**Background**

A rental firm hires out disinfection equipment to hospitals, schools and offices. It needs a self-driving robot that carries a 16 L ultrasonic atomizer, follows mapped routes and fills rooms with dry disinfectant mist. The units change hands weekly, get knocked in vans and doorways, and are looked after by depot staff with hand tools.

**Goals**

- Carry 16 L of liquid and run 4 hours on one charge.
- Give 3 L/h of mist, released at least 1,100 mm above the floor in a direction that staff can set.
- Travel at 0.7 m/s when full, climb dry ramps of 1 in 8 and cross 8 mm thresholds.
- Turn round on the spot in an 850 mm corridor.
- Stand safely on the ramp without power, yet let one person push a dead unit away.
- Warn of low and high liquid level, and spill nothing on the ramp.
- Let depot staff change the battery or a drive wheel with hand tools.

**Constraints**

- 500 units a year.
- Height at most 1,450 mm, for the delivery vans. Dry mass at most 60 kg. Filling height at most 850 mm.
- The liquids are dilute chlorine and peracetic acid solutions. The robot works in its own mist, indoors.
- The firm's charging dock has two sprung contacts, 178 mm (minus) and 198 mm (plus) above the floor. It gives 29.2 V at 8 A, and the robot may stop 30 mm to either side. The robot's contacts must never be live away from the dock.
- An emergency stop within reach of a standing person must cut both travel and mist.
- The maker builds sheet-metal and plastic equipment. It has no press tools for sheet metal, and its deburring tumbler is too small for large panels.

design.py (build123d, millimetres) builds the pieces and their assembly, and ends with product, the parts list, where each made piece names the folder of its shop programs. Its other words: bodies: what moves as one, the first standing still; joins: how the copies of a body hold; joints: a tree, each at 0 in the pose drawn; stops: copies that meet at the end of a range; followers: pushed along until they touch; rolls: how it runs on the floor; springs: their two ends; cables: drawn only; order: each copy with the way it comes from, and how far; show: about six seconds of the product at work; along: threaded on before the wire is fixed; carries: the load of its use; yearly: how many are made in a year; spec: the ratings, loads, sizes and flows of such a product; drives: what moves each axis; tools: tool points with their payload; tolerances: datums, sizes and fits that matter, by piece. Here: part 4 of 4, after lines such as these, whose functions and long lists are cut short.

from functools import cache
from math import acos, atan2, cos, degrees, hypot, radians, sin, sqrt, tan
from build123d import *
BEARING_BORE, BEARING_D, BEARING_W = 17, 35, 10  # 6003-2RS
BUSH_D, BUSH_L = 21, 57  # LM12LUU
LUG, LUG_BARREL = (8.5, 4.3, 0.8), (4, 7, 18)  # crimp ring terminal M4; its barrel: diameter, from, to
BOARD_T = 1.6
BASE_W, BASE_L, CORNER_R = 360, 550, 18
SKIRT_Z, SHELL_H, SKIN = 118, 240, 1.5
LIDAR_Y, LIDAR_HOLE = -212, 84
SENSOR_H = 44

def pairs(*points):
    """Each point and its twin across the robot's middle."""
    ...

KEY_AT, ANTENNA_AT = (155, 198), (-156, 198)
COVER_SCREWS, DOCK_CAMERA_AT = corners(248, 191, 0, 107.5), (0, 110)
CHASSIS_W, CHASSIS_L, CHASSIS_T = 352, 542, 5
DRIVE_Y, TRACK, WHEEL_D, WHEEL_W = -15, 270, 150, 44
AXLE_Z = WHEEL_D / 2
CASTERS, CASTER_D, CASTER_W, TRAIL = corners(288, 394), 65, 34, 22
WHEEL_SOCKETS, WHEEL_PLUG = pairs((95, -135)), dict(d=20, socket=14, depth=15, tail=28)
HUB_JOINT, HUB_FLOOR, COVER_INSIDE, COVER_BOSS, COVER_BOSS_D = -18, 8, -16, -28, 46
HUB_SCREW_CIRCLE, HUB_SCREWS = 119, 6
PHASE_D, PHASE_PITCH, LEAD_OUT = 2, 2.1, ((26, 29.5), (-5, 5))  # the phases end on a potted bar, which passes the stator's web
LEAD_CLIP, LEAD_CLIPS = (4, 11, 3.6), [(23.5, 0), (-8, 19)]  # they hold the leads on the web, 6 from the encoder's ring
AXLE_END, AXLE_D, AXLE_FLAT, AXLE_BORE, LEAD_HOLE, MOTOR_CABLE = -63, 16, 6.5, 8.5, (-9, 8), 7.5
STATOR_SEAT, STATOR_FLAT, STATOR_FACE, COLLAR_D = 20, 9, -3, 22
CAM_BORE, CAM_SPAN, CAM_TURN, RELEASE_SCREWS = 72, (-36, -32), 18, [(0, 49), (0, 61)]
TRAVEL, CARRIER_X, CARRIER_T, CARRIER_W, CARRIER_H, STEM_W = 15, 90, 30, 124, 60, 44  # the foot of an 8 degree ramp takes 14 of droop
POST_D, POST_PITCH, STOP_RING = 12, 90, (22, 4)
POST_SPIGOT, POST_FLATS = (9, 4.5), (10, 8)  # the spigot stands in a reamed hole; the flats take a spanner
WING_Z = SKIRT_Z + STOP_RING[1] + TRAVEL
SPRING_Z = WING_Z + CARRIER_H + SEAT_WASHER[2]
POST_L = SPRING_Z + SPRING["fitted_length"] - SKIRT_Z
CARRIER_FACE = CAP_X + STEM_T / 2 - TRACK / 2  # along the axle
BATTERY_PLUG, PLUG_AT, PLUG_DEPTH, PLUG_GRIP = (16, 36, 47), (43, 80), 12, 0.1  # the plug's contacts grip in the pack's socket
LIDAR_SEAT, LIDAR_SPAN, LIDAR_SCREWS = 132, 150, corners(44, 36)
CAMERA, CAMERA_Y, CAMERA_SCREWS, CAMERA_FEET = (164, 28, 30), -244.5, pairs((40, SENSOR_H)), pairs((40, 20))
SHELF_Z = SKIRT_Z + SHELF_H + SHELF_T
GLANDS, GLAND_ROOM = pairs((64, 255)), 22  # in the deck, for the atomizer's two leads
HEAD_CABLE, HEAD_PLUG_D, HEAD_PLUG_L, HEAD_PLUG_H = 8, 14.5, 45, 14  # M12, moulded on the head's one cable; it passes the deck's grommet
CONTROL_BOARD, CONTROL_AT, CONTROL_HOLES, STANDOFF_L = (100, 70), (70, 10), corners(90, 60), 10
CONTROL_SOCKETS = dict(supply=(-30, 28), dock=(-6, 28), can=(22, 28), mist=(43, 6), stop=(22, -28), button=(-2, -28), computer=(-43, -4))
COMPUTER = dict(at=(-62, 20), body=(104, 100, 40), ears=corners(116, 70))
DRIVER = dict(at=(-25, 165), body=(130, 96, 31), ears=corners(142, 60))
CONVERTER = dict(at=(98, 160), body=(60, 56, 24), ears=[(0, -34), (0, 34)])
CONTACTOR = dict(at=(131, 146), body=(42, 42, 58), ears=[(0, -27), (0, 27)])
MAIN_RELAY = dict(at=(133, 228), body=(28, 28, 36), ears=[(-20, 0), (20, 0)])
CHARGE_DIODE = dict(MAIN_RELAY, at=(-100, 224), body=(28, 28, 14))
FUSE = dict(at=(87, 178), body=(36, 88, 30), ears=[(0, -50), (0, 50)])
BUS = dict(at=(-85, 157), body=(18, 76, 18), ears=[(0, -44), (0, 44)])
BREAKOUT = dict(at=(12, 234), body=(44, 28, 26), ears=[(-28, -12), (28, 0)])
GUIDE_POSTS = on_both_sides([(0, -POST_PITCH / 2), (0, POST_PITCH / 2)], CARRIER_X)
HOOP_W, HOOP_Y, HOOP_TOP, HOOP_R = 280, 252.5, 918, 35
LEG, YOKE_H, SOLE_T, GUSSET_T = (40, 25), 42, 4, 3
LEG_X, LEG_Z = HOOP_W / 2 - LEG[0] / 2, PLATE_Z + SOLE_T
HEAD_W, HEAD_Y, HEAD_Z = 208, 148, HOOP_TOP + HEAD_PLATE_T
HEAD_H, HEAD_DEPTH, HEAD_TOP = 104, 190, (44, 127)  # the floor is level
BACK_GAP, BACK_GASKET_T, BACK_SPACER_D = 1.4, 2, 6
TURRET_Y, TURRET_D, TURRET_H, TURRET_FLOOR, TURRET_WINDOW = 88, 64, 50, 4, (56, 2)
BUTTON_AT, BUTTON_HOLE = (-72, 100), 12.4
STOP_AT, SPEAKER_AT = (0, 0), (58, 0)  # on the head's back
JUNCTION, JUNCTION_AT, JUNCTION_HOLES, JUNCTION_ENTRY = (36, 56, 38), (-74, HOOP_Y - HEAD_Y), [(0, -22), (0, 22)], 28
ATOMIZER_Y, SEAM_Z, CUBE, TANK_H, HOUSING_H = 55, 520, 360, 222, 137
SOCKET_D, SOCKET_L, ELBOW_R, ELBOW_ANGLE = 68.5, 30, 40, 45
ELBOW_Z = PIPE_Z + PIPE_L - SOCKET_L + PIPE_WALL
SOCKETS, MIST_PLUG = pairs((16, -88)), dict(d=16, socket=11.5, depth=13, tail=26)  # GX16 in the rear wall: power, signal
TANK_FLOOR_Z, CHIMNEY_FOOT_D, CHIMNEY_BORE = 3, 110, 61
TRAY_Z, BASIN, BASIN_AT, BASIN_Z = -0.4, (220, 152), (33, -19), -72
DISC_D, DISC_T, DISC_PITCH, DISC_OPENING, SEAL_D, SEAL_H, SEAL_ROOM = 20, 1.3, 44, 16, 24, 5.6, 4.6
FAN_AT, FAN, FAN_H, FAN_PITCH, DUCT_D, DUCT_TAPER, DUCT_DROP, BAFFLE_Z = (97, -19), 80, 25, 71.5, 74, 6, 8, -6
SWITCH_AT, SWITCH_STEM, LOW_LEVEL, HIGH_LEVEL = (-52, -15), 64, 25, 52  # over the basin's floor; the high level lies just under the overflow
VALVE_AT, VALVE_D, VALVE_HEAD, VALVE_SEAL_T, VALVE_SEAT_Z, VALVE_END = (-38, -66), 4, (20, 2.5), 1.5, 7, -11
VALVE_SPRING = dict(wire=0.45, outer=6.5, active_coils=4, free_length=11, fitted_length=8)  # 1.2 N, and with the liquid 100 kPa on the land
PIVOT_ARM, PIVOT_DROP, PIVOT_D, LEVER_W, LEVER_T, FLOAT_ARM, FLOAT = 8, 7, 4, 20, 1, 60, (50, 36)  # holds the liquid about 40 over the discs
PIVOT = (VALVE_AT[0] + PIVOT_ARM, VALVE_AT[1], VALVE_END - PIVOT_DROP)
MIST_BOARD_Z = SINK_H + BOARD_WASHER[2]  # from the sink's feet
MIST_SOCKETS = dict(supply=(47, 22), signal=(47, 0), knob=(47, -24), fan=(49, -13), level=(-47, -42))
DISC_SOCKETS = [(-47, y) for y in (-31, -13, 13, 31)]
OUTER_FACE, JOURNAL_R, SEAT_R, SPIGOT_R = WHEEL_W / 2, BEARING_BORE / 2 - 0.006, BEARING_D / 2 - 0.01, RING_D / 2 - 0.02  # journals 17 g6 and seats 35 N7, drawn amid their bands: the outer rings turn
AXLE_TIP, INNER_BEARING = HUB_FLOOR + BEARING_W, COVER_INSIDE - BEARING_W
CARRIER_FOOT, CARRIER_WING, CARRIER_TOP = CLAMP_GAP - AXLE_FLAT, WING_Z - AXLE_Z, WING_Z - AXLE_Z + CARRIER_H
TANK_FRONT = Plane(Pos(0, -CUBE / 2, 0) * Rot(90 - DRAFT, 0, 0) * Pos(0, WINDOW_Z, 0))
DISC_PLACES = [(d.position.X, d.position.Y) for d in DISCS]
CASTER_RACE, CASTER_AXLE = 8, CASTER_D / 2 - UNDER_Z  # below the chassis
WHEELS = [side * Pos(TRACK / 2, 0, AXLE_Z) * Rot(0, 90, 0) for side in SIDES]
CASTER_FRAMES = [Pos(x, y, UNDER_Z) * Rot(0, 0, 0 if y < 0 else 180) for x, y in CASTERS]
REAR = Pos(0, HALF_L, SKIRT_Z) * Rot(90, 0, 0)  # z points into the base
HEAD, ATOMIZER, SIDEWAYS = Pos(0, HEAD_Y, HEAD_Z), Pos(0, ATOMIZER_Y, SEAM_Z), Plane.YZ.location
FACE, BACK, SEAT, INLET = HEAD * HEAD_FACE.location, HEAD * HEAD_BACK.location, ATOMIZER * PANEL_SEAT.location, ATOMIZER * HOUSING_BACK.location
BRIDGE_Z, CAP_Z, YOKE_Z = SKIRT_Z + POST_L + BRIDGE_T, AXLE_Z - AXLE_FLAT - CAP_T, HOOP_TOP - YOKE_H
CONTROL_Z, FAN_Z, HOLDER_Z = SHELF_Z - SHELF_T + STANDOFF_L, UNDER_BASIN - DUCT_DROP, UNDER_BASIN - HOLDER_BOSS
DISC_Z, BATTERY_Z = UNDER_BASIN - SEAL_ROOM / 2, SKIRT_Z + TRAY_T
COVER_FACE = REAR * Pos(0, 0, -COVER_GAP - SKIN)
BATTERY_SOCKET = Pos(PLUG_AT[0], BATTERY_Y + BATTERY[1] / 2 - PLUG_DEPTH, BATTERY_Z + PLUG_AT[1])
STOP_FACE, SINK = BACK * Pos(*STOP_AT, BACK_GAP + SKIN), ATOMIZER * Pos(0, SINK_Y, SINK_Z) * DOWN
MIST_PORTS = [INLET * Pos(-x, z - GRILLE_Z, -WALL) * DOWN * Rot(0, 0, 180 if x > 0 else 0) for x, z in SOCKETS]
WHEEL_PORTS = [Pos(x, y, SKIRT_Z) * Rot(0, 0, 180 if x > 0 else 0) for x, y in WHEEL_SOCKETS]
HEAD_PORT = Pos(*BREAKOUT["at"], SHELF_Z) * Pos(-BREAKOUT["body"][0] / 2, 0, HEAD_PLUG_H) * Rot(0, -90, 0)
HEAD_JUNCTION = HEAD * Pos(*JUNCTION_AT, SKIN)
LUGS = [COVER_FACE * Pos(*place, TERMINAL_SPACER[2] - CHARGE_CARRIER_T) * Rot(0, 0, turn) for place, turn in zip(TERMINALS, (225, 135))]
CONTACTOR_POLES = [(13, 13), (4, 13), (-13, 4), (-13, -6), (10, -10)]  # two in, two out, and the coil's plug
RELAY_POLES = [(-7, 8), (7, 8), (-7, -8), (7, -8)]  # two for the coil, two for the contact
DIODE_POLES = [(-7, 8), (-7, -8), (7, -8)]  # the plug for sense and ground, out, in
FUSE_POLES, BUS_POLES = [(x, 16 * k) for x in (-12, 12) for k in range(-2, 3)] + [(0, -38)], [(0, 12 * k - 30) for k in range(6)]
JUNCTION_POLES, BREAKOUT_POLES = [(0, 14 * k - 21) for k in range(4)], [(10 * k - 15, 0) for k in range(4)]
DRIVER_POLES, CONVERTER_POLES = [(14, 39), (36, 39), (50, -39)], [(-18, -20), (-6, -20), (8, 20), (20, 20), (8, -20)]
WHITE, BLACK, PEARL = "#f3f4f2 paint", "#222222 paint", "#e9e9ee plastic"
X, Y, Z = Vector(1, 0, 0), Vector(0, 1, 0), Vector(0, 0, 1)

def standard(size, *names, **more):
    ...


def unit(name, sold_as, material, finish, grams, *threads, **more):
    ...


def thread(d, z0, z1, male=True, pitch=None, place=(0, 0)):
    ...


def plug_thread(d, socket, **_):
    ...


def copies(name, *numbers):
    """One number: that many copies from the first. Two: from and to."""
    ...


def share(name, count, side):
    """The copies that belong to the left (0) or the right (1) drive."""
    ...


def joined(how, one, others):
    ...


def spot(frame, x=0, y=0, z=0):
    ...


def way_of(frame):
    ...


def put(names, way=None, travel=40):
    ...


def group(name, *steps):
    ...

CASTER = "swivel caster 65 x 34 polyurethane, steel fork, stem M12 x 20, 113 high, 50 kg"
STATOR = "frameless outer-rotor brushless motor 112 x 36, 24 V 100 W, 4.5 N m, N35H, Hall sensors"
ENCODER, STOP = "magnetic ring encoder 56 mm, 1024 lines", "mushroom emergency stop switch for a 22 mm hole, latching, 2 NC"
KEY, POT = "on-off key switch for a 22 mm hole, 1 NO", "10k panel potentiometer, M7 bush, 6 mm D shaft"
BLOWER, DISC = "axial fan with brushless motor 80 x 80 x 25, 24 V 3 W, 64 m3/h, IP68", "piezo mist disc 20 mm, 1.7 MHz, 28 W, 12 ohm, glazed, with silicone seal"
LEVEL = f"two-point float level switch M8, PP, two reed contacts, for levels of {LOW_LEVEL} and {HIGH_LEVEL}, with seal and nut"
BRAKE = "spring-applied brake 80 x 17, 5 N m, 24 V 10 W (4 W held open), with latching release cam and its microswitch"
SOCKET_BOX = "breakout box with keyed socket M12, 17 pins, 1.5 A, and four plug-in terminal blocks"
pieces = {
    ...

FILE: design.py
    **standard("ISO7380 M6x16", "Guide screw"), **standard("ISO7089 M6", "Guide washer"), **standard("STUD M5x12", "Tray stud"), **standard("ISO7040 M5", "Clamp nut"),
    **standard("TAPPING 2.9x9.5", "Holder screw", "Fork screw", finish="stainless steel"), **standard("TAPPING 2.9x13", "Grille screw", finish="stainless steel"),
    **standard("TAPPING 3.5x9.5", "Sink screw", finish="stainless steel"), **standard("TAPPING 3.5x13", "Basin screw", finish="stainless steel"),
    **standard("TAPPING 3.5x32", "Fan screw", finish="stainless steel"),
    **standard("CLINCH M3", "Back nut"), **standard("CLINCH M4", "Skirt nut", "Flange nut", "Rear nut", "Shelf nut", "Tray nut"), **standard("CLINCH M5", "Deck nut", "Head nut"),
    **standard("STANDOFF M3x10", "Standoff"), **standard("STUD M4x16", "Contact stud"), **standard("ISO7089 M4", "Contact washer"), **standard("ISO7089 M4", "Grip washer", finish="stainless steel"), **standard("ISO10511 M4", "Contact nut"),
    **standard("STUD M4x20", "Terminal stud"), **standard("ISO4032 M4", "Terminal nut"),
    **standard("ISO7040 M8", "Buffer nut"), **standard("ISO7040 M12", "Caster nut"), **standard("ISO4035 M12x1", "Panel nut"),
    **standard("DIN6799 3.2", "E-clip", finish="stainless steel"),
    **standard("NYLON M12", "Spring seat"), **standard("NYLON M4", "Board washer"), **standard("GLAND M12", "Cable gland"), **standard("ISO4035 M12x1.5", "Gland nut"),
    **standard("BEARING 6003", "Wheel bearing inner ring", "Wheel bearing outer ring"),
    **unit("Wheel stator", STATOR, "electrical steel", "steel", 840), **unit("Wheel stator winding", STATOR, "copper", "copper", 400),
    **unit("Wheel rotor", STATOR, "steel and NdFeB", "nickel", 430), **unit("Lead clip", "nylon wire saddle 11 x 4", "PA6", "white plastic", 0.1),
    **unit("Encoder head", ENCODER, "PBT", "green plastic", 4), **unit("Encoder ring", ENCODER, "ferrite", "dark grey plastic", 8),
    **unit("Lead sleeve", "silicone insulating sleeve 7 x 8.2, 8 long", "silicone", "white rubber", 0.14, flexible=True),
    **unit("Wheel brake", BRAKE, "steel", "blackened steel", 390), **unit("Wheel brake disc", BRAKE, "phenolic laminate", "dark grey plastic", 15),
    **unit("Wheel brake cam", BRAKE, "steel", "blackened steel", 42, *(thread(4, *CAM_SPAN, False, place=p) for p in RELEASE_SCREWS)),
    **unit("Wheel socket", "keyed circular panel socket M20, 3 power pins 15 A and 12 signal pins, IP67", "zinc", "black paint", 35, thread(20, -WHEEL_PLUG["socket"], 0, pitch=1)),
    **unit("Wheel socket nut", "panel nut M20 x 1", "brass", "black paint", 3, thread(20, 0, 2.5, False, 1)),
    **unit("Wheel plug", "keyed angled cable plug M20, 3 power pins 15 A and 12 signal pins, IP67", "zinc", "black paint", 60, plug_thread(**WHEEL_PLUG)),
    **unit("Tyre", "solid rubber tyre 150 x 44, bore 126", "rubber", "black rubber", 240),
    **unit("Ball bush", "linear ball bush 12 x 21 x 57, long, 657 N", "steel", "steel", 80),
    **unit("Rubber buffer", "rubber bump stop 30 x 30 M8, one stud 20 mm", "rubber", "black rubber", 40, thread(8, 0, 20)),
    **unit("Caster stem", CASTER, "steel", BLACK, 130, thread(12, 0, 20)), **unit("Caster fork", CASTER, "steel", BLACK, 330),
    **unit("Caster wheel", CASTER, "polyurethane", "#2a2a2a rubber", 110),
    **unit("Depth camera", "depth camera, structured light, USB 5 V 2 W", "ABS", "black plastic", 300, *(thread(3, 0, 8, False, place=(x, 0)) for x, _ in CAMERA_SCREWS)),
    **unit("Lidar", "2D lidar scanner 270 degrees, 12 V 4 W", "PC", "black plastic", 220, *(thread(3, 0, 8, False, place=p) for p in LIDAR_SCREWS)),
    **unit("Battery", "lithium battery pack 25.6 V 40 Ah with protection board (BMS) and thermistor, strap handle and touch-proof socket", "lithium cells in PVC", "#2b5fb0 plastic", 7000),
    **unit("Battery plug", "keyed touch-proof battery plug, 2 poles, 50 A", "PC", "grey plastic", 35),
    **unit("Battery pad", "self-adhesive foam pad 48 x 16 x 3", "foam", "black foam", 0.5),
    **unit("Fuse holder", "blade fuse block, 32 V, 5 ways with a link bar on three, and a return stud; fuses 7.5, 30, 10, 2 and 5 A", "PA6", "red plastic", 110),
    **unit("Negative bus", "bus bar 6-way, 100 A", "brass on PA6", "brass", 95),
    **unit("Contactor", "DC contactor 50 A, coil 24 V 3 W", "PA6", "black plastic", 190), **unit("Relay", "power relay 40 A, coil 24 V 1.8 W", "PA6", "black plastic", 40),
    **unit("Charge diode", "ideal diode module 40 V 15 A", "aluminium", "aluminium", 25),
    **unit("Downpipe grommet", "push-in rubber grommet 32 x 24.4, for 3 mm plate", "rubber EPDM", "black rubber", 4, flexible=True),
    **unit("Shelf grommet", "push-in rubber grommet 20 x 15, for 2 mm sheet", "rubber", "black rubber", 1.7, flexible=True),
    **unit("Deck grommet", "push-in rubber grommet 22 x 17, for 1.5 mm sheet", "rubber", "black rubber", 1.8, flexible=True),
    **unit("Hole plug", "rubber hole plug 18 mm", "rubber EPDM", "black rubber", 2),
    **unit("Terminal spacer", "brass spacer 8 x 4.3 x 10, nickel-plated", "brass", "nickel", 3), **unit("Ring terminal", "crimp ring terminal M4, 1.5-2.5 mm2", "copper, tinned", "tin", 0.8),
    **unit("Terminal washer", "spring lock washer M4, DIN 127 B, 4.1 x 7.6 x 0.9", "zinc steel", "zinc steel", 0.19),
    **unit("Foot sleeve", "knurled compression limiter 10 x 5.3 x 40", "stainless steel 316", "stainless steel", 18),
    **unit("Foot washer", "wide washer M5, ISO 7093, 5.3 x 15 x 1", "stainless steel 316", "stainless steel", 1.2),
    **unit("Foot nut", "blind self-clinching nut M5, closed end", "stainless steel", "stainless steel", 3.4, thread(5, -0.9, 9, False)),
    **unit("Computer", "fanless navigation computer, quad core, with IMU, 12 V 15 W", "aluminium", "dark grey paint", 620),
    **unit("Wheel driver", "two-axis brushless servo driver, 24 V, 2 x 15 A, CAN, two brake outputs, two release inputs, coasts when its supply is off", "aluminium", "black anodised aluminium", 430),
    **unit("Converter", "DC-DC converter 24 V to 12 V 5 A", "aluminium", "aluminium", 150),
    **unit("Emergency stop button", STOP, "PA6", "yellow plastic", 14, thread(22, -13, -0.5, pitch=1.5)), **unit("Emergency stop head", STOP, "PA6", "red plastic", 14),
    **unit("Emergency stop nut", STOP, "PA6", "grey plastic", 4, thread(22, 0, 6, False, 1.5)), **unit("Emergency stop contacts", STOP, "PA6", "grey plastic", 28),
    **unit("Key switch", KEY, "zinc", "chrome", 45, thread(22, -13, -0.5, pitch=1.5)), **unit("Key switch nut", KEY, "PA6", "grey plastic", 4, thread(22, 0, 6, False, 1.5)),
    **unit("Key switch contacts", KEY, "PA6", "grey plastic", 18),
    **unit("Antenna", "Wi-Fi puck antenna 40 mm, M12", "ABS", "black plastic", 25, thread(12, -12, 0, pitch=1)),
    **unit("Dock camera", "time-of-flight camera 26 mm, M12 stud, USB 5 V 1 W", "aluminium", "black plastic", 12, thread(12, -12, 0, pitch=1)),
    **unit("Head plug", "keyed plug M12, 17 pins, 1.5 A, moulded on 1 m of screened 8 mm cable with twisted pairs", "zinc and TPU", "black plastic", 16, thread(12, 0, 8, False, 1)),
    **unit("Breakout box", SOCKET_BOX, "PA6", "grey plastic", 40), **unit("Head socket", SOCKET_BOX, "zinc", "nickel", 5, thread(12, 0, 8, pitch=1)),
    **unit("Head junction", "terminal box 17-way, with cable clamp and four plug-in terminal blocks", "PA6", "grey plastic", 60, *(thread(3, 0, 8, False, place=p) for p in JUNCTION_HOLES)),
    **unit("Cover spacer", "aluminium spacer 8 x 4.3 x 3.5", "aluminium", "aluminium", 0.34),
    **unit("Back spacer", "nylon spacer 6 x 3.2 x 1.4", "PA6", "white plastic", 0.04),
    **unit("Speaker", "flat speaker 40 mm, 8 ohm, 1 W", "steel", "black plastic", 12),
    **unit("Screen", "8 inch USB touch display with audio amplifier, 12 V 5 W, bonded by its gasket tape", "glass", "#d9fbfb plastic", 290),
    **unit("Ceiling camera", "ceiling-mark camera module 32 mm, M12 stud, USB 5 V 1 W", "aluminium", "black plastic", 45, thread(12, -14, 0, pitch=1)),
    **unit("Start button", "panel push button 12 mm, flat, 1 NO", "brass", "black plastic", 10, thread(12, -14, 0, pitch=1)),
    **unit("Potentiometer", POT, "zinc steel", "zinc steel", 6.5, thread(7, 1, 7, pitch=0.75)), **unit("Potentiometer shaft", POT, "aluminium", "aluminium", 1.6),
    **unit("Potentiometer nut", POT, "brass", "nickel", 0.8, thread(7, 0, 2.5, False, 0.75)),
    **unit("Air filter", "activated carbon foam filter 122 x 58 x 8", "foam", "black foam", 4),
    **unit("Power socket", "keyed circular panel socket GX16, 2 pins, 7 A", "zinc", "nickel", 12, thread(16, -MIST_PLUG["socket"], 0, pitch=1)),
    **unit("Signal socket", "keyed circular panel socket GX16, 4 pins", "zinc", "nickel", 12, thread(16, -MIST_PLUG["socket"], 0, pitch=1)),
    **unit("Socket nut", "panel nut M16 x 1", "brass", "nickel", 1.4, thread(16, 0, 2, False, 1)),
    **unit("Power plug", "keyed angled cable plug GX16, 2 pins, 7 A", "zinc", "nickel", 26, plug_thread(**MIST_PLUG)),
    **unit("Signal plug", "keyed angled cable plug GX16, 4 pins", "zinc", "nickel", 26, plug_thread(**MIST_PLUG)),
    **unit("Thermal pad", "thermal pad 65 x 100 x 1, 3 W/mK, insulating", "silicone", "light blue rubber", 15),
    **unit("Piezo disc", DISC, "ceramic", "white", 3), **unit("Disc seal", DISC, "silicone", "black rubber", 1.5),
    **unit("Fan", BLOWER, "PBT", "black plastic", 44), **unit("Fan rotor", BLOWER, "PBT", "dark grey plastic", 30),
    **unit("Level switch", LEVEL, "PP", "white plastic", 9, thread(8, -15, 0)), **unit("Level switch seal", LEVEL, "silicone", "white rubber", 0.2),
    **unit("Level switch nut", LEVEL, "PP", "white plastic", 0.5, thread(8, 0, 4, False)),
    **unit("Overflow tube", "silicone tube 12 x 16, 68 long", "silicone", "white rubber", 7),
    **unit("Float", "foamed float 50 x 36, PP, M4 socket", "PP", "white plastic", 35, thread(4, -11, 0, False)),
    **unit("Strainer", "push-on strainer cap 32 x 16, silicone, with hydrophilic 40 micron polyester mesh", "silicone", "white rubber", 2.5),
    **unit("Sealing tape", "self-adhesive closed-cell foam tape 12 x 0.4, PE", "foam", "#e9e9ee foam", 0.1),
    **unit("Pipe foam", "self-adhesive closed-cell foam tape 24 x 1.5, EPDM", "foam", "#e9e9ee foam", 1),
    **unit("Elbow", "PVC socket elbow 45 degrees for 63 mm pipe", "PVC", PEARL, 70),
}

bodies, joins, joints, stops, springs, drives, order = {"frame": []}, [], [], [], [], [], []
for s, (side, out) in enumerate((("left", X), ("right", -X))):
    one = lambda name: f"{name}-{s + 1}"
    inner, outer, bushes, guides = (share(name, 2, s) for name in ("Wheel bearing inner ring", "Wheel bearing outer ring", "Ball bush", "Guide post"))
    bodies[f"{side} carrier"] = [*map(one, ("Wheel carrier", "Axle cap", "Axle", "Lead sleeve", "Wheel stator", "Wheel stator winding", "Encoder head", "Wheel brake")), *inner, *bushes,
                                 *share("Cap screw", 2, s), *share("Spring seat", 2, s), *share("Lead clip", 2, s)]
    bodies[f"{side} release"] = [one("Wheel brake cam"), one("Release lever"), *share("Release screw", 2, s)]
    bodies[f"{side} wheel"] = [*map(one, ("Wheel hub", "Hub cover", "Wheel rotor", "Tyre", "Encoder ring", "Wheel brake disc")), *outer, *share("Hub screw", HUB_SCREWS, s)]
    # The inner rings (g6) and the ball bushes (H7) are push fits, which shoulders and the spring seats shut in
    joins += (joined("press", one("Axle"), [*inner, one("Wheel stator"), one("Lead sleeve")]) + joined("glue", one("Wheel stator"), [one("Encoder head"), *share("Lead clip", 2, s)])
              + joined("glue", one("Wheel hub"), [one("Wheel rotor"), one("Tyre")]) + joined("glue", one("Hub cover"), one("Encoder ring"))
              + joined("press", one("Wheel hub"), outer[0]) + joined("press", one("Hub cover"), outer[1]) + joined("press", one("Wheel carrier"), bushes)
              + joined("glue", one("Suspension bridge"), [one("Inner cheek"), one("Outer cheek")])  # with polyurethane sealant, which also shuts the seams of the well
              + [[ring, post, "press"] for ring, post in zip(share("Stop ring", 2, s), guides)])
    joints += [{"name": f"{side} suspension", "type": "slide", "on": "frame", "moves": f"{side} carrier", "at": [*GUIDE_POSTS[2 * s], WING_Z + CARRIER_H / 2], "axis": Z,
                "range": [-TRAVEL, TRAVEL]},
               {"name": f"{side} wheel", "type": "hinge", "on": f"{side} carrier", "moves": f"{side} wheel", "at": spot(WHEELS[s]), "axis": X},
               {"name": f"{side} release", "type": "hinge", "on": f"{side} carrier", "moves": f"{side} release", "at": spot(WHEELS[s], z=sum(CAM_SPAN) / 2), "axis": -X,
                "range": [0, CAM_TURN], "holds_by": [one("Wheel brake cam"), one("Wheel brake")]}]
    stops += [{"joint": f"{side} suspension", "at": -TRAVEL, "between": [one("Wheel carrier"), share("Stop ring", 2, s)[0]]},
              {"joint": f"{side} suspension", "at": TRAVEL, "between": [one("Wheel carrier"), one("Rubber buffer")]}]
    springs += [{"copy": f"Suspension spring-{k + 1}", "from": [f"{side} carrier", [*GUIDE_POSTS[k], SPRING_Z]], "to": ["frame", [*GUIDE_POSTS[k], SKIRT_Z + POST_L]]} for k in (2 * s, 2 * s + 1)]
    drives += [{"joint": f"{side} wheel", "by": [one("Wheel stator"), one("Wheel rotor")], "rated": 4.5, "peak": 10, "speed": 612, "brake": True}]  # 0.8 m/s, reached with 0.3 m/s2; backing 0.15
    order += [
        # Each bearing is pressed home by its outer ring before it slides on to the axle; the wheel's plug is wired last, on the bench
        group(f"{side} hub", put(one("Wheel hub")), put([inner[0], outer[0]], -out), put(one("Wheel rotor"), -out), put(one("Tyre"), out, 50)),
        group(f"{side} hub cover", put(one("Hub cover")), put([inner[1], outer[1]], out), put(one("Encoder ring"), out)),
        group(f"{side} slider", put(one("Wheel carrier")), put(bushes, Z, 65)),
        group(f"{side} brake", put([one("Wheel brake"), one("Wheel brake disc"), one("Wheel brake cam")]), put(one("Release lever"), out), put(share("Release screw", 2, s), out)),
        group(f"{side} drive", put(one("Axle")), put(one("Lead sleeve"), way_of(WHEELS[s] * Rot(0, 90, 0)), 15), put([one("Wheel stator"), one("Wheel stator winding")], out),
              put([one("Encoder head"), *share("Lead clip", 2, s)], -out, 70),
              put(f"@{side} hub", out, 50), put(f"@{side} hub cover", -out, 60), put(share("Hub screw", HUB_SCREWS, s), -out), put(f"@{side} brake", -out, 50)),
        group(f"{side} bridge", put(one("Suspension bridge")), put(one("Rubber buffer"), -Z, 140), put(one("Buffer nut"), Z))]

wheels = [["left wheel", "Tyre-1"], ["right wheel", "Tyre-2"]]
for k, corner in enumerate(("front left", "front right", "rear left", "rear right")):
    bodies[f"{corner} fork"], bodies[f"{corner} caster"] = [f"Caster fork-{k + 1}"], [f"Caster wheel-{k + 1}"]
    joints += [{"name": f"{corner} swivel", "type": "hinge", "on": "frame", "moves": f"{corner} fork", "at": spot(CASTER_FRAMES[k], z=-CASTER_RACE), "axis": Z},
               {"name": f"{corner} caster", "type": "hinge", "on": f"{corner} fork", "moves": f"{corner} caster", "at": spot(CASTER_FRAMES[k], 0, TRAIL, CASTER_AXLE), "axis": X}]
    wheels += [[f"{corner} caster", f"Caster wheel-{k + 1}"]]

FLOAT_RIM = (FLOAT_ARM + FLOAT[0] / 2, FLOAT[1] + LEVER_T - PIVOT_DROP)  # out from the pivot, and down
FLOAT_SWING = degrees(atan2(*FLOAT_RIM) - acos((PIVOT[2] - BASIN_Z) / hypot(*FLOAT_RIM)))  # until it lies on the basin's floor
FLOAT_RISE = degrees(atan2(FLOAT_RIM[0], PIVOT_DROP - LEVER_T) - acos((TANK_FLOOR_Z - PIVOT[2]) / hypot(FLOAT_RIM[0], PIVOT_DROP - LEVER_T)))  # until it meets the tank
bodies.update({"knob": ["Knob-1", "Potentiometer shaft-1"], "fan": ["Fan rotor-1"], "float": ["Float lever-1", "Float-1", "Float screw-1"],
               "valve": ["Valve stem-1", "Valve seal-1", "E-clip-2"], "elbow": ["Elbow-1"],
               "stop button": ["Emergency stop head-1"]})
joints += [
    {"name": "knob", "type": "hinge", "on": "frame", "moves": "knob", "at": spot(SEAT), "axis": -way_of(SEAT), "range": [-135, 135], "holds_by": ["Potentiometer shaft-1", "Potentiometer-1"]},
    {"name": "fan", "type": "hinge", "on": "frame", "moves": "fan", "at": spot(ATOMIZER, *FAN_AT, FAN_Z - 10), "axis": Z},
    {"name": "float", "type": "hinge", "on": "frame", "moves": "float", "at": spot(ATOMIZER, *PIVOT), "axis": Y, "range": [-FLOAT_RISE, FLOAT_SWING], "holds_by": "load"},
    {"name": "valve", "type": "slide", "on": "frame", "moves": "valve", "at": spot(ATOMIZER, *VALVE_AT, TANK_FLOOR_Z), "axis": Z,
     "range": [0, 4.5]},  # the lever lifts it by 3.6; a finger would go on until the spring is solid
    {"name": "elbow", "type": "hinge", "on": "frame", "moves": "elbow", "at": [0, ATOMIZER_Y, ELBOW_Z + SOCKET_L / 2], "axis": Z, "lifts_off": True, "holds_by": ["Sealing tape-1", "Elbow-1"]},
    {"name": "stop button", "type": "slide", "on": "frame", "moves": "stop button", "at": spot(STOP_FACE, z=11), "axis": -way_of(STOP_FACE), "range": [0, 5]}]
stops += [{"joint": "float", "at": FLOAT_SWING, "between": ["Float-1", "Basin-1"]}, {"joint": "float", "at": -FLOAT_RISE, "between": ["Float-1", "Tank floor-1"]},
          {"joint": "valve", "at": 0, "between": ["Valve seal-1", "Tank floor-1"]}]
springs += [{"copy": "Valve spring-1", "from": ["valve", spot(ATOMIZER, *VALVE_AT, -VALVE_SPRING["fitted_length"])], "to": ["frame", spot(ATOMIZER, *VALVE_AT)]}]
drives += [{"joint": "fan", "by": ["Fan-1", "Fan rotor-1"], "rated": 0.005, "peak": 0.01, "speed": 18000}]

# Steel welds are TIG seams, ground flush where they show. The tank's floor is bonded with gap-filling methacrylate; its window, the collar and the panel with solvent cement.
joins += (
    joined("weld", "Shell-1", ["Slot floor-1", "Brow-1", "Rear panel-1"]) + joined("weld", "Slot wall-1", ["Slot floor-1", "Brow-1"])
    + [[other, face, "weld"] for face in copies("Yoke face", 2) for other in ("Yoke band-1", "Yoke bottom-1", "Head plate-1", *copies("Hoop leg", 2))]
    + [[f"{a}-{k}", f"{b}-{k}", "weld"] for k in (1, 2) for a, b in (("Hoop sole", "Hoop leg"), ("Hoop gusset", "Hoop leg"), ("Hoop gusset", "Hoop sole"))]
    + joined("weld", "Head hood-1", ["Head floor-1", *copies("Head cheek", 2)]) + joined("weld", "Head floor-1", copies("Head cheek", 2))
    + joined("press", "Shell-1", copies("Skirt nut", 6) + copies("Flange nut", 10)) + joined("press", "Service cover-1", copies("Rear nut", 5, 6))
    + joined("press", "Rear panel-1", copies("Rear nut", 4) + copies("Skirt nut", 7, 8) + copies("Flange nut", 11, 12))
    + joined("press", "Deck-1", copies("Deck nut", 2) + copies("Foot nut", 4)) + joined("press", "Shelf-1", copies("Standoff", 4) + copies("Shelf nut", 12))
    + joined("press", "Mounting plate-1", "Hole plug-1") + joined("press", "Basin-1", copies("Hole plug", 2, 5)) + joined("press", "Housing-1", copies("Foot sleeve", 4))
    + joined("press", "Head floor-1", copies("Head nut", 4) + copies("Back nut", 3, 4)) + joined("press", "Head hood-1", copies("Back nut", 2))
    + joined("press", "Charging contact-1", copies("Contact stud", 2) + ["Terminal stud-1"]) + joined("press", "Charging contact-2", copies("Contact stud", 3, 4) + ["Terminal stud-2"])
    + joined("glue", "Head hood-1", "Screen-1") + joined("glue", "Head back-1", "Speaker-1") + joined("glue", "Turret-1", "Turret window-1")
    + [[f"Battery pad-{k}", f"Battery clamp-{k}", "glue"] for k in (1, 2)] + joined("glue", "Housing-1", "Control panel-1") + joined("glue", "Tank-1", "Level window-1")
    + joined("glue", "Tank floor-1", "Basin gasket-1") + joined("glue", "Tank-1", "Tank floor-1") + joined("rests", "Housing-1", "Tank-1") + joined("snap", "Tank-1", "Lid-1")
    + joined("glue", "Lid-1", "Lid gasket-1") + joined("glue", "Service cover-1", "Cover gasket-1") + joined("glue", "Slot floor-1", "Lidar collar-1")
    + joined("press", "Tank floor-1", "Strainer-1") + joined("rests", "Cradle-1", "Catch tank-1")
    + joined("press", "Potentiometer shaft-1", "Knob-1") + joined("press", "Valve stem-1", "Valve seal-1")
    + joined("press", "Basin-1", "Overflow tube-1") + joined("press", "Downpipe grommet-1", "Downpipe-1")
    + joined("press", "Battery tray-1", copies("Tray stud", 2) + copies("Tray nut", 2)) + joined("press", "Battery-1", "Battery plug-1")
    + joined("glue", "Lid-1", "Collar-1") + joined("press", "Collar-1", "Pipe foam-1") + joined("glue", "Mist pipe-1", ["Pipe foam-1", "Sealing tape-1"]))

FRONT, BEHIND, INSIDE_BACK = way_of(SEAT), way_of(INLET), -way_of(BACK)
order += [
    group("depth camera", put("Camera bracket-1"), put("Depth camera-1", -Y), put(copies("Camera screw", 2), Y)),
    group("lidar", put("Lidar bracket-1"), put("Lidar-1", Z), put(copies("Lidar screw", 4), -Z, 150)),
    group("shelf", put("Shelf-1"), put(copies("Standoff", 4) + copies("Shelf nut", 12), -Z), put(copies("Shelf grommet", 3), Z), put(["Computer-1", "Wheel driver-1", "Converter-1"], Z, 50),
          put(["Breakout box-1", "Head socket-1"], Z, 50), put(copies("Shelf screw", 12), Z, 60), put("Control board-1", Z, 50), put(copies("Control board screw", 4), Z, 50)),
    *(group(f"{sign} contact", put(f"Charging contact-{s + 1}"), put(share("Contact stud", 2, s) + share("Terminal stud", 1, s), Y)) for s, sign in enumerate(("minus", "plus"))),
    group("contacts", put("Contact carrier-1"), put("@minus contact", Y), put("@plus contact", Y), put(copies("Contact washer", 4), -Y), put(copies("Contact nut", 4), -Y)),
    group("cover", put("Service cover-1"), put(copies("Rear nut", 5, 6), -Y), put("@contacts", Y), put(copies("Carrier screw", 2), Y),
          *(put(copies(name, 2), -Y) for name in ("Terminal spacer", "Ring terminal", "Terminal washer", "Terminal nut")),
          put("Dock camera-1", Y), put("Panel nut-4", -Y), put("Cover gasket-1", -Y), put(copies("Cover spacer", 4), -Y)),
    *(group(f"{end} clamp", put(f"Battery clamp-{k}"), put(f"Battery pad-{k}", -Z)) for k, end in ((1, "front"), (2, "rear"))),
    group("drawer", put("Battery tray-1"), put(copies("Tray stud", 2), -Z), put(copies("Tray nut", 2), -Y, 10), put("Battery-1", Z), put("@rear clamp", Z), put(copies("Clamp nut", 2), Z),
          put("Battery plug-1", Y)),
    group("rear panel", put("Rear panel-1"), put(copies("Rear nut", 4), -Y), put(copies("Skirt nut", 7, 8), Z, 10), put(copies("Flange nut", 11, 12), -Z, 10)),
    group("shell", put("Shell-1"), put(copies("Skirt nut", 6), Z, 10), put(copies("Flange nut", 10), -Z, 10),
          put("Slot floor-1", Y, 560), put("Slot wall-1", Y, 440), put("Brow-1", -Y, 260), put("@rear panel", Y),
          put("Lidar collar-1", -Z), put(["Key switch-1", "Antenna-1"], Y),
          *({"put": [name], "path": [[0, -30, 0], [x, 0, 0]]} for name, x in (("Panel nut-1", 50), ("Key switch nut-1", -50), ("Key switch contacts-1", -50)))),
    group("deck", put("Deck-1"), put(copies("Deck nut", 2) + copies("Foot nut", 4), -Z), put("Deck grommet-1", Z), put(copies("Cable gland", 2), Z), put(copies("Gland nut", 2), -Z)),
    group("plate", put("Mounting plate-1"), put(["Hole plug-1", "Downpipe grommet-1"], Z)),
    group("hoop", put("Yoke face-2"), put(["Yoke band-1", "Yoke bottom-1"], -Y), put("Yoke face-1", -Y), put("Head plate-1", Z), put(copies("Hoop leg", 2), -Z),
          put(copies("Hoop sole", 2), -Z), put("Hoop gusset-1", X, 50), put("Hoop gusset-2", -X, 50)),
    group("hood", put("Head hood-1"), put(copies("Back nut", 2), INSIDE_BACK, 10)),
    group("head back", put("Head back-1"), put("Speaker-1", INSIDE_BACK), put(["Emergency stop button-1", "Emergency stop head-1"], -INSIDE_BACK),
          put("Emergency stop nut-1", INSIDE_BACK), put("Emergency stop contacts-1", INSIDE_BACK)),
    group("head", put("Head floor-1"), put(copies("Head nut", 4), Z), put(copies("Back nut", 3, 4), INSIDE_BACK, 8), put("@hood", Z), put("Head cheek-1", X), put("Head cheek-2", -X),
          put("Deck grommet-2", Z, 15), put("Screen-1", way_of(FACE)), put(["Turret-1", "Start button-1"], Z), put("Ceiling camera-1", Z, 70), put(copies("Panel nut", 2, 3), -Z, 25), put("Turret window-1", Z),
          {"put": ["Head junction-1"], "path": [[0, 0, 22], [0, 120, 0]]}, put(copies("Junction screw", 2), -Z)),
    group("housing", put("Housing-1"), put(copies("Foot sleeve", 4), -Z, 50), put("Control panel-1", FRONT), put(["Potentiometer-1", "Potentiometer shaft-1"], -FRONT, 30), put("Potentiometer nut-1", FRONT), put("Knob-1", FRONT),
          put("Air filter-1", BEHIND), put("Air grille-1", BEHIND), put(copies("Grille screw", 2), BEHIND), put(["Power socket-1", "Signal socket-1"], -BEHIND, 30), put(copies("Socket nut", 2), BEHIND)),
    group("float", put("Float lever-1"), put("Float-1", -Z), put("Float screw-1", Z), put("Float fork-1", -Z), put("Float pin-1", Y), put("E-clip-1", -X, 20)),
    group("basin", put("Basin-1"), *(put([f"Piezo disc-{k}", f"Disc seal-{k}"], -Z, 90) for k in range(1, 5)), put(copies("Disc holder", 4), -Z, 90), put(copies("Holder screw", 8), -Z, 90),
          put(["Fan-1", "Fan rotor-1"], -Z, 90), put(copies("Fan screw", 4), -Z, 90), put(["Level switch-1", "Level switch seal-1"], Z, 90), put("Level switch nut-1", -Z, 90),
          put("Heat sink-1", -Z, 140), put(copies("Sink screw", 4), -Z, 140), put("Thermal pad-1", -Z, 140), put(copies("Board washer", 6), -Z, 140), put("Mist board-1", -Z, 140),
          put(copies("Mist board screw", 6), -Z, 140), put("@float", Z, 60), put(copies("Fork screw", 2), Z, 50), put("Overflow tube-1", Z, 90)),
    # Discs, fan and level switch are plugged in on the bench; the housing's three leads reach the basin while it stands on the rim
    group("atomizer base", put("@housing"), put("@basin", Z, 160), put(copies("Basin screw", 4), Z)),
    group("poppet", put("Valve stem-1"), put("Valve seal-1", -Z)),
    group("tank", put("Tank-1"), put("Level window-1", -way_of(TANK_FRONT.location), 20), put(copies("Tank grip", 2), Z), put(copies("Grip washer", 4), -Z, 230), put(copies("Grip screw", 4), -Z, 230), put("Tank floor-1", -Z, 230), put("@poppet", Z, 240), put("Valve spring-1", -Z), put("E-clip-2", -X, 20),
          put("Strainer-1", Z, 240), put("Basin gasket-1", -Z)),
    group("pipe", put("Mist pipe-1"), {"put": ["Pipe foam-1", "Sealing tape-1"], "in_place": "wound"}), group("lid", put("Lid-1"), put("Lid gasket-1", -Z), put("Collar-1", Z), put("@pipe", Z)),

    put("Chassis plate-1"), put(copies("Wheel socket", 2), Z), put(copies("Wheel socket nut", 2), -Z), put(copies("Lower post", 4), Z), put(copies("Frame screw", 4), -Z),
    put(copies("Guide post", 4), Z), put(copies("Guide washer", 4), -Z), put(copies("Guide screw", 4), -Z), put(copies("Stop ring", 4), Z, 130),
    put("@left slider", Z, 180), put("@right slider", Z, 180), put(copies("Spring seat", 4), Z, 50), put(copies("Suspension spring", 4), Z, 50),
    put("@left bridge", Z, 130), put("@right bridge", Z, 130), put(copies("Guide screw", 5, 8), Z), put(copies("Bridge screw", 8), Z, 150),
    put(copies("Inner cheek", 2) + copies("Outer cheek", 2), Z, 140), put(copies("Wheel guard", 2), -Z, 120), put(copies("Guard screw", 8), -Z, 120),
    # The wheels come from below with their leads, and are changed the same way
    put("@left drive", -Z, 100), put("@right drive", -Z, 100), put(copies("Axle cap", 2), -Z, 80), put(copies("Cap screw", 4), -Z, 80), put(copies("Wheel plug", 2), -Z),
    put(copies("Wheel arch", 2), Z, 150), put(copies("Arch screw", 4), Z, 150), put("Cradle-1", -Z, 120), put(copies("Cradle screw", 4), -Z, 120),
    put(copies("Counterweight", 2), Z), put(copies("Counterweight screw", 4), -Z),
    *(put([f"Caster {part}-{k}" for part in ("stem", "fork", "wheel")], -Z, 140) for k in range(1, 5)), put(copies("Caster nut", 4), Z),
    put("@depth camera", Z), put(copies("Bracket screw", 2), Z, 70), put("@front clamp", Z, 140), put(copies("Tray screw", 2), Z, 160),
    put("@lidar", Z, 150), put(copies("Bracket screw", 3, 6), Z, 210),
    put(["Fuse holder-1", "Negative bus-1", "Contactor-1", "Relay-1", "Charge diode-1"], Z, 160), put(copies("Switchgear screw", 10), Z, 160),
    put("@shelf", Z, 70), put(copies("Upper post", 4), Z, 60),
    put("@shell", Z, 250), put(copies("Shell screw", 8), -Z, 120),
    put("@deck", Z), put(copies("Deck screw", 2), Z), put("@plate", Z), put(copies("Plate screw", 6) + copies("Plate bolt", 2) + copies("Frame screw", 5, 6), Z),
    put("Downpipe-1", Z, 290),
    put("@hoop", Z), put(copies("Sole screw", 4) + copies("Frame screw", 7, 8), Z), put("@head", Z), put(copies("Head screw", 4), -Z),
    put("Head gasket-1", -INSIDE_BACK), put(copies("Back spacer", 4), -INSIDE_BACK), put("@head back", -INSIDE_BACK, 60), put(copies("Back screw", 4), -INSIDE_BACK),
    {"put": ["Head plug-1"], "path": [[-12, 0, 0], [0, 100, 0]]},
    {"put": ["@atomizer base"], "path": [[0, 0, 25], [0, -450, 0]]}, put(copies("Foot washer", 4), Z, 170), put(copies("Foot screw", 4), Z, 200), put(copies("Hole plug", 2, 5), Z),
    put(["Power plug-1", "Signal plug-1"], BEHIND),
    {"put": ["@tank"], "path": [[0, 0, 20], [0, -450, 0]]}, {"put": ["@lid"], "path": [[0, 0, 30], [0, -450, 0]]}, put("Elbow-1", Z),
    put("@drawer", Y, 530), put("@cover", Y), put(copies("Cover screw", 6), Y), {"put": ["Catch tank-1"], "path": [[0, 0, 5], [0, 240, 0]]}]


def cable(d, colour, *points, starts_on="frame", ends_on="frame"):
    """A cable along straight runs, with bends of 3.2 diameters between them."""
    line = [Vector(p) for p in points]
    ways = [(b - a).normalized() for a, b in zip(line, line[1:])]
    through = [(line[0], ways[0])]
    for corner, a, b in zip(line[1:], ways, ways[1:]):
        back = 3.2 * d * tan(radians(a.get_angle(b)) / 2)
        through += [(corner - a * back, a), (corner + b * back, b)]
    through += [(line[-1], ways[-1])]
    return {"d": d, "finish": f"{colour} rubber", "through": [[starts_on if k < 2 else ends_on, p, way] for k, (p, way) in enumerate(through)]}


def arch(d, colour, start, z, *rest):
    """Leaves its terminal upright, runs level at z, and meets the last point upright."""
    start, end = Vector(start), Vector(rest[-1])
    return cable(d, colour, start, (start.X, start.Y, z), *[(*p, z) for p in rest[:-1]], (end.X, end.Y, z), end)


def pole(of, place, z=SKIRT_Z, post=3):
    return Vector(of["at"][0] + place[0], of["at"][1] + place[1], z + of["body"][2] + post)


def control(name):
    return Vector(CONTROL_AT[0] + CONTROL_SOCKETS[name][0], CONTROL_AT[1] + CONTROL_SOCKETS[name][1], CONTROL_Z + BOARD_T)


def mist(place):
    return spot(SINK, *place, MIST_BOARD_Z + BOARD_T)


def inside(x, y, z):
    return spot(ATOMIZER, x, y, z)


def head_cable():
    """From the junction through the head's floor, the yoke and the right leg to the plug on the shelf."""
    entry, plug, z = spot(HEAD_JUNCTION, JUNCTION[0] / 2, 0, JUNCTION_ENTRY), spot(HEAD_PORT, z=HEAD_PLUG_L), YOKE_Z + YOKE_H / 2
    return cable(HEAD_CABLE, "black", entry, (0, HOOP_Y, entry.Z), (0, HOOP_Y, z), (-LEG_X, HOOP_Y, z), (-LEG_X, HOOP_Y, 342), (-112, plug.Y, plug.Z), plug)


def tail(port, socket, depth, tail, **_):
    """Where the lead leaves an angled plug."""
    return spot(port, tail, 0, -socket - depth)


def wheel_leads(k, side):
    """Motor cable and brake lead to the plug, the motor's cores inside the hub, and the cable from the socket to the driver."""
    body, hub, plug = f"{side} carrier", WHEELS[k], tail(WHEEL_PORTS[k], **WHEEL_PLUG)
    way, (x, y), lane = (1, -1)[k], WHEEL_SOCKETS[k], (12, 2)[k]
    brake = Vector(way * (TRACK / 2 + CARRIER_FACE), DRIVE_Y - 31, AXLE_Z)
    web, phases, sensors, round_axle = STATOR_FACE - PHASE_D / 2 - 0.15, LEAD_HOLE[0] + 0.8, LEAD_HOLE[0] - 1.3, LEAD_CLIPS[1][1]
    cores = lambda colour, v, z, *points: cable(PHASE_D, colour, *(spot(hub, *p) for p in ((0, v, -22), (0, v, z), *points)), starts_on=body, ends_on=body)
    return [cable(MOTOR_CABLE, "black", spot(hub, z=-22), (way * 42, DRIVE_Y, AXLE_Z), (way * 42, y, plug.Z), plug, starts_on=body),
            cable(3, "black", brake, (way * 50, brake.Y, brake.Z), (way * 50, y + 4, plug.Z), plug + 4 * Y, starts_on=body),
            *(cores(colour, v, phases, (14.5, v, phases), (19, v, web), (LEAD_OUT[0][0], v, web)) for colour, v in (("yellow", -PHASE_PITCH), ("green", 0), ("blue", PHASE_PITCH))),
            cores("grey", 0, sensors, (17, 0, sensors), (13, round_axle, web), (-23, round_axle, web), (-23, 8, web)),  # Hall sensors and encoder
            cable(MOTOR_CABLE, "black", spot(WHEEL_PORTS[k], z=7.5), (x, y, 255), (lane, -85, 310), (lane, 60, 310), (lane, 90, 296), (lane, DRIVER_FRONT, 296))]


fuse, bus, contactor = ([pole(u, p) for p in poles] for u, poles in ((FUSE, FUSE_POLES), (BUS, BUS_POLES), (CONTACTOR, CONTACTOR_POLES)))
mist_out, feed, _, _, logic_out, mist_in, main_out, charge_in, key_out, logic_in, mist_return = fuse
main, diode = ([pole(u, p) for p in poles] for u, poles in ((MAIN_RELAY, RELAY_POLES), (CHARGE_DIODE, DIODE_POLES)))
driver, converter = ([pole(u, p, SHELF_Z) for p in poles] for u, poles in ((DRIVER, DRIVER_POLES), (CONVERTER, CONVERTER_POLES)))
computer = lambda x, y: pole(COMPUTER, (x, y), SHELF_Z, 0)
over = lambda point, z: (point.X, point.Y, z)
plus, minus = (spot(BATTERY_SOCKET, 0, BATTERY_PLUG[2], z) for z in (8, -8))
key = [spot(REAR, KEY_AT[0] + x, KEY_AT[1] - 18, 34) for x in (-5, 5)]
power, signal = (tail(port, **MIST_PLUG) for port in MIST_PORTS)
DRIVER_FRONT, COMPUTER_FRONT = DRIVER["at"][1] - DRIVER["body"][1] / 2, COMPUTER["at"][1] - COMPUTER["body"][1] / 2
junction, breakout = [spot(HEAD_JUNCTION, *p, JUNCTION[2] + 3) for p in JUNCTION_POLES], [pole(BREAKOUT, p, SHELF_Z) for p in BREAKOUT_POLES]
from_lug = lambda k: [spot(LUGS[k], LUG_BARREL[2] + run, 0, LUG_BARREL[0] / 2) for run in (0, 14)]

# Supply rails, all from the 25.6 V 40 Ah battery through its plug and the fuse block; every return ends on the negative bus:
#   key 25.6 V, 2 A fuse: through the key switch to the main relay's coil.
#   switched 25.6 V, 30 A fuse: main relay. It feeds the contactor and the logic fuse.
#   logic 25.6 V, 5 A fuse: the converter and, looped through it, the control board (0.4 A; 3.3 V on board).
#   drive 25.6 V, 26 A peak: contactor. Its coil runs from the control board through the stop button, which so cuts wheels and mist.
#     Wheel driver: to each wheel's socket three phases (1 mm2, 10 A peak), Hall sensors and encoder (nine cores), a brake output (0.4 A)
#     and the release's switch, which bars driving while a lever is down.
#   mist 25.6 V, 7.5 A fuse behind the contactor: the atomizer's power plug, 5 A.
#   12 V, 5 A: converter. Computer (with lidar, screen and, on USB 5 V, the three cameras).
#   charge 29.2 V, 8 A, 10 A fuse: rear contacts through the charge diode. It charges a flat or switched-off robot, and the contacts
#     are never live from the battery. The dock's own contacts are sprung and stand out; the dock camera finds them and watches the way back.
# Control board: serial line to the computer, CAN to the wheel driver, inputs for the start button, the stop button's second contact and the
#   dock's voltage, signal plug to the mist board (enable; low level or fault; high level, which calls for help with the mist off too).
#   Its seven plugs all differ: supply VH 2; dock XH 2, wheels XH 3, atomizer XH 4, stop XH 5; start PH 2, computer PH 3.
#   Mist board: four discs, fan, knob and level switch. The screen drives the speaker.
# One cable of 17 cores serves the head: screen 5, camera 4, start button 2, stop button 4. Its bare end is drawn up the hoop on the bench; its plug
#   goes through the deck's grommet as the hoop is set down, and the bare end is wired to the junction before the head's back goes on.
# Fixed wires cross the battery's way out only above its handle.
# Each red or black wire to the fuse block, the relay's contact, the diode and the bus is one core; the others hold all the cores of their plug.
# The leads to the battery, the service cover and the head's back, and the three from the housing to the mist board, have 250 of slack, and are drawn taut
cables = [
    cable(4, "red", plus, (plus.X, feed.Y, plus.Z), over(feed, plus.Z), feed),
    cable(4, "black", minus, (minus.X, bus[3].Y, minus.Z), over(bus[3], minus.Z), bus[3]),
    arch(4, "red", main_out, 185, main[2]), arch(4, "red", main[3], 200, contactor[0]),
    arch(2.5, "red", contactor[1], 210, logic_in), arch(3, "red", contactor[3], 192, mist_in),
    cable(4, "red", contactor[2], over(contactor[2], 235), (112, 220, 235), (112, 220, 330), over(driver[1], 330), driver[1]),
    cable(4, "black", bus[4], over(bus[4], 240), (-114, 220, 240), (-114, 220, 330), over(driver[0], 330), driver[0]),
    cable(2.5, "red", logic_out, over(logic_out, 200), (77, 219, 240), (77, 219, 320), over(converter[2], 320), converter[2]),
    cable(2.5, "black", bus[1], over(bus[1], 267), (83, 219, 267), (83, 219, 315), over(converter[3], 315), converter[3]),
    cable(5, "black", power, (*GLANDS[0], power.Z), (*GLANDS[0], 335), (80, 225, 310), (80, 225, 235), over(mist_out, 225), mist_out),  # atomizer power
    arch(3, "black", mist_return, 262, bus[0]),  # its second core ends on the fuse block's return stud
    cable(4, "grey", signal, (*GLANDS[1], signal.Z), (*GLANDS[1], 335), (50, 110, 340), (70, 55, 340), over(control("mist"), 340), control("mist")),  # atomizer signals
    cable(2.5, "red", key_out, over(key_out, 222), over(key[0], 222), key[0]), cable(2.5, "red", key[1], over(key[1], 200), over(main[0], 200), main[0]),  # key switch
    arch(2.5, "black", main[1], 257, (-58, 236), (-58, bus[2].Y), bus[2]),
    cable(3, "red", *from_lug(1), (-40, 240, 210), over(diode[2], 198), diode[2]),  # charging contacts
    arch(3, "red", diode[1], 262, (-60, 196), charge_in),
    cable(3, "black", *from_lug(0), (-40, 225, 165), over(bus[5], 178), bus[5]),
    cable(2.5, "grey", control("dock"), over(control("dock"), 322), (-60, 110, 322), (-108, 225, 322), (-108, 225, 200), over(diode[0], 175), diode[0]),
    cable(3, "black", spot(COVER_FACE, *DOCK_CAMERA_AT, 12), (0, 228, 228), (-109, 218, 228), (-109, 218, 343), over(computer(-45, 41), 343), computer(-45, 41)),
    arch(3, "grey", converter[4], 326, (103, 122), (103, 70), control("supply")), arch(2.5, "red", converter[0], 340, computer(40, 41)), arch(2.5, "black", converter[1], 348, computer(31, 41)),
    arch(3, "grey", control("computer"), 332, computer(40, -41)), arch(3, "blue", control("can"), 330, (55, 70), driver[2]),
    *wheel_leads(0, "left"), *wheel_leads(1, "right"),
    cable(4, "black", (0, LIDAR_Y + 40, 260), (0, -145, 260), (-40, -115, 298), (-40, COMPUTER_FRONT, 298)),  # lidar
    cable(4, "black", (68, CAMERA_Y, SKIRT_Z + SENSOR_H), (68, -160, SKIRT_Z + SENSOR_H), (68, -160, 258), (30, -118, 298), (-20, -100, 298), (-20, COMPUTER_FRONT, 298)),  # depth camera
    cable(3, "black", spot(REAR, *ANTENNA_AT, 12), (ANTENNA_AT[0], 235, 316), (-112, 150, 330), over(computer(-27, 41), 330), computer(-27, 41)),
    # In the head, to its junction: screen, start button, ceiling camera, both contacts of the stop button
    cable(5, "black", spot(FACE, -64, 28, -12), spot(FACE, -64, 28, -24), over(junction[0], HEAD_Z + 66), junction[0]),
    cable(3, "grey", spot(HEAD, *BUTTON_AT, HEAD_H - 20), junction[1]),
    arch(4, "black", spot(HEAD, 0, TURRET_Y, HEAD_H - 10), HEAD_Z + 68, junction[2]),
    cable(4, "yellow", spot(STOP_FACE, 15, 0, -34), spot(STOP_FACE, 28, 0, -34), spot(HEAD, -48, 126, 62), over(junction[3], HEAD_Z + 62), junction[3]),
    head_cable(),
    cable(2, "red", spot(BACK, *SPEAKER_AT, BACK_GAP - 5.5), spot(BACK, *SPEAKER_AT, -20), spot(FACE, -50, 0, -12)),  # speaker
    # Breakout box to the computer, the control board and the contactor's coil
    arch(5, "black", breakout[0], 337, computer(0, 41)), arch(3, "grey", breakout[1], 346, (50, 60), control("button")), arch(3, "yellow", breakout[2], 323, (56, 80), control("stop")),
    cable(2.5, "yellow", breakout[3], over(breakout[3], 326), (115, 226, 326), (115, 226, 225), over(contactor[4], 225), contactor[4]),
    # Inside the atomizer
    cable(5, "black", spot(MIST_PORTS[0], z=7.5), inside(16, 135, -88), over(mist(MIST_SOCKETS["supply"]), SEAM_Z - 88), mist(MIST_SOCKETS["supply"])),
    cable(3, "grey", spot(MIST_PORTS[1], z=7.5), inside(-16, 140, -88), over(mist(MIST_SOCKETS["signal"]), SEAM_Z - 75), mist(MIST_SOCKETS["signal"])),
    cable(3, "grey", spot(SEAT, 0, -17.5, -4.7), inside(0, -170, -105), inside(20, 80, -105), over(mist(MIST_SOCKETS["knob"]), SEAM_Z - 105), mist(MIST_SOCKETS["knob"])),
    cable(2, "red", inside(FAN_AT[0] - FAN / 2, 10, -100), inside(40, 10, -100), over(mist(MIST_SOCKETS["fan"]), SEAM_Z - 100), mist(MIST_SOCKETS["fan"])),
    arch(2, "grey", inside(*SWITCH_AT, BASIN_Z - 15), SEAM_Z - 110, (-62, ATOMIZER_Y + 120), mist(MIST_SOCKETS["level"])),
    *(arch(2, "white", inside(*DISC_PLACES[k], DISC_Z - DISC_T / 2), SEAM_Z - depth, mist(socket)) for k, depth, socket in zip((3, 0, 2, 1), (108, 103, 97, 93), DISC_SOCKETS))]

product = {
    "name": "Mist disinfection mobile robot", "yearly": 500,
    "pieces": pieces, "bodies": bodies, "joins": joins, "joints": joints, "stops": stops, "springs": springs, "drives": drives, "cables": cables, "order": order,
    "tolerances": {"Wheel hub": {"features": [{"at": [SEAT_R, 0, HUB_FLOOR + BEARING_W / 2], "size": "JS7"}]},
                   "Hub cover": {"features": [{"at": [SEAT_R, 0, INNER_BEARING + BEARING_W / 2], "size": "JS7"}]},
                   "Axle": {"features": [{"at": [-JOURNAL_R, 0, z + BEARING_W / 2], "size": "js6"} for z in (HUB_FLOOR, INNER_BEARING)]},
                   "Wheel carrier": {"features": [{"at": [x, CARRIER_TOP - BUSH_L / 2, CARRIER_T / 2], "size": "H7"} for x, _ in pairs((POST_PITCH / 2, 0))]},
                   "Chassis plate": {"features": [{"at": [x + POST_SPIGOT[0] / 2, y, CHASSIS_T / 2], "size": "H7"} for x, y in GUIDE_POSTS]}},
    "followers": [{"joint": "valve", "between": ["Valve stem-1", "Float lever-1"], "toward": -1}],
    "rolls": {"along": -Y, "wheels": wheels},
    "tools": [{"on": "Tank floor-1", "at": inside(0, 0, 75), "payload_kg": 16}],
    "carries": [{"on": ["Tank floor-1"], "newtons": 160}],
    "show": [{"move": {"knob": 120, "rear left swivel": 180, "rear right swivel": 180}, "seconds": 1},
             {"move": {"roll": 900, "fan": 3600, "float": 12, "elbow": 70}, "seconds": 2},
             {"move": {"left suspension": 6, "right suspension": 6, "elbow": -70, "float": 0}, "seconds": 1},
             {"move": {"left suspension": 0, "right suspension": 0, "roll": 1500, "fan": 7200, "elbow": 0, "knob": 0}, "seconds": 2}],
    "spec": {
        "grams": 55000,
        "size": [None, BASE_W, 1290], "volts": 25.6, "watts": 200, "run_hours": 4,
        "flows": [{"of": "water", "bar": 0.02, "in": inside(-80, -60, 30), "out": inside(-10, -55, -55), "open": {"float": FLOAT_SWING}, "shut": {"float": 0}, "bore": 1.5},
                  {"of": "air", "bar": 0.001, "in": inside(*FAN_AT, -40), "out": [0, ATOMIZER_Y, ELBOW_Z + SOCKET_L], "bore": 10}]},
}
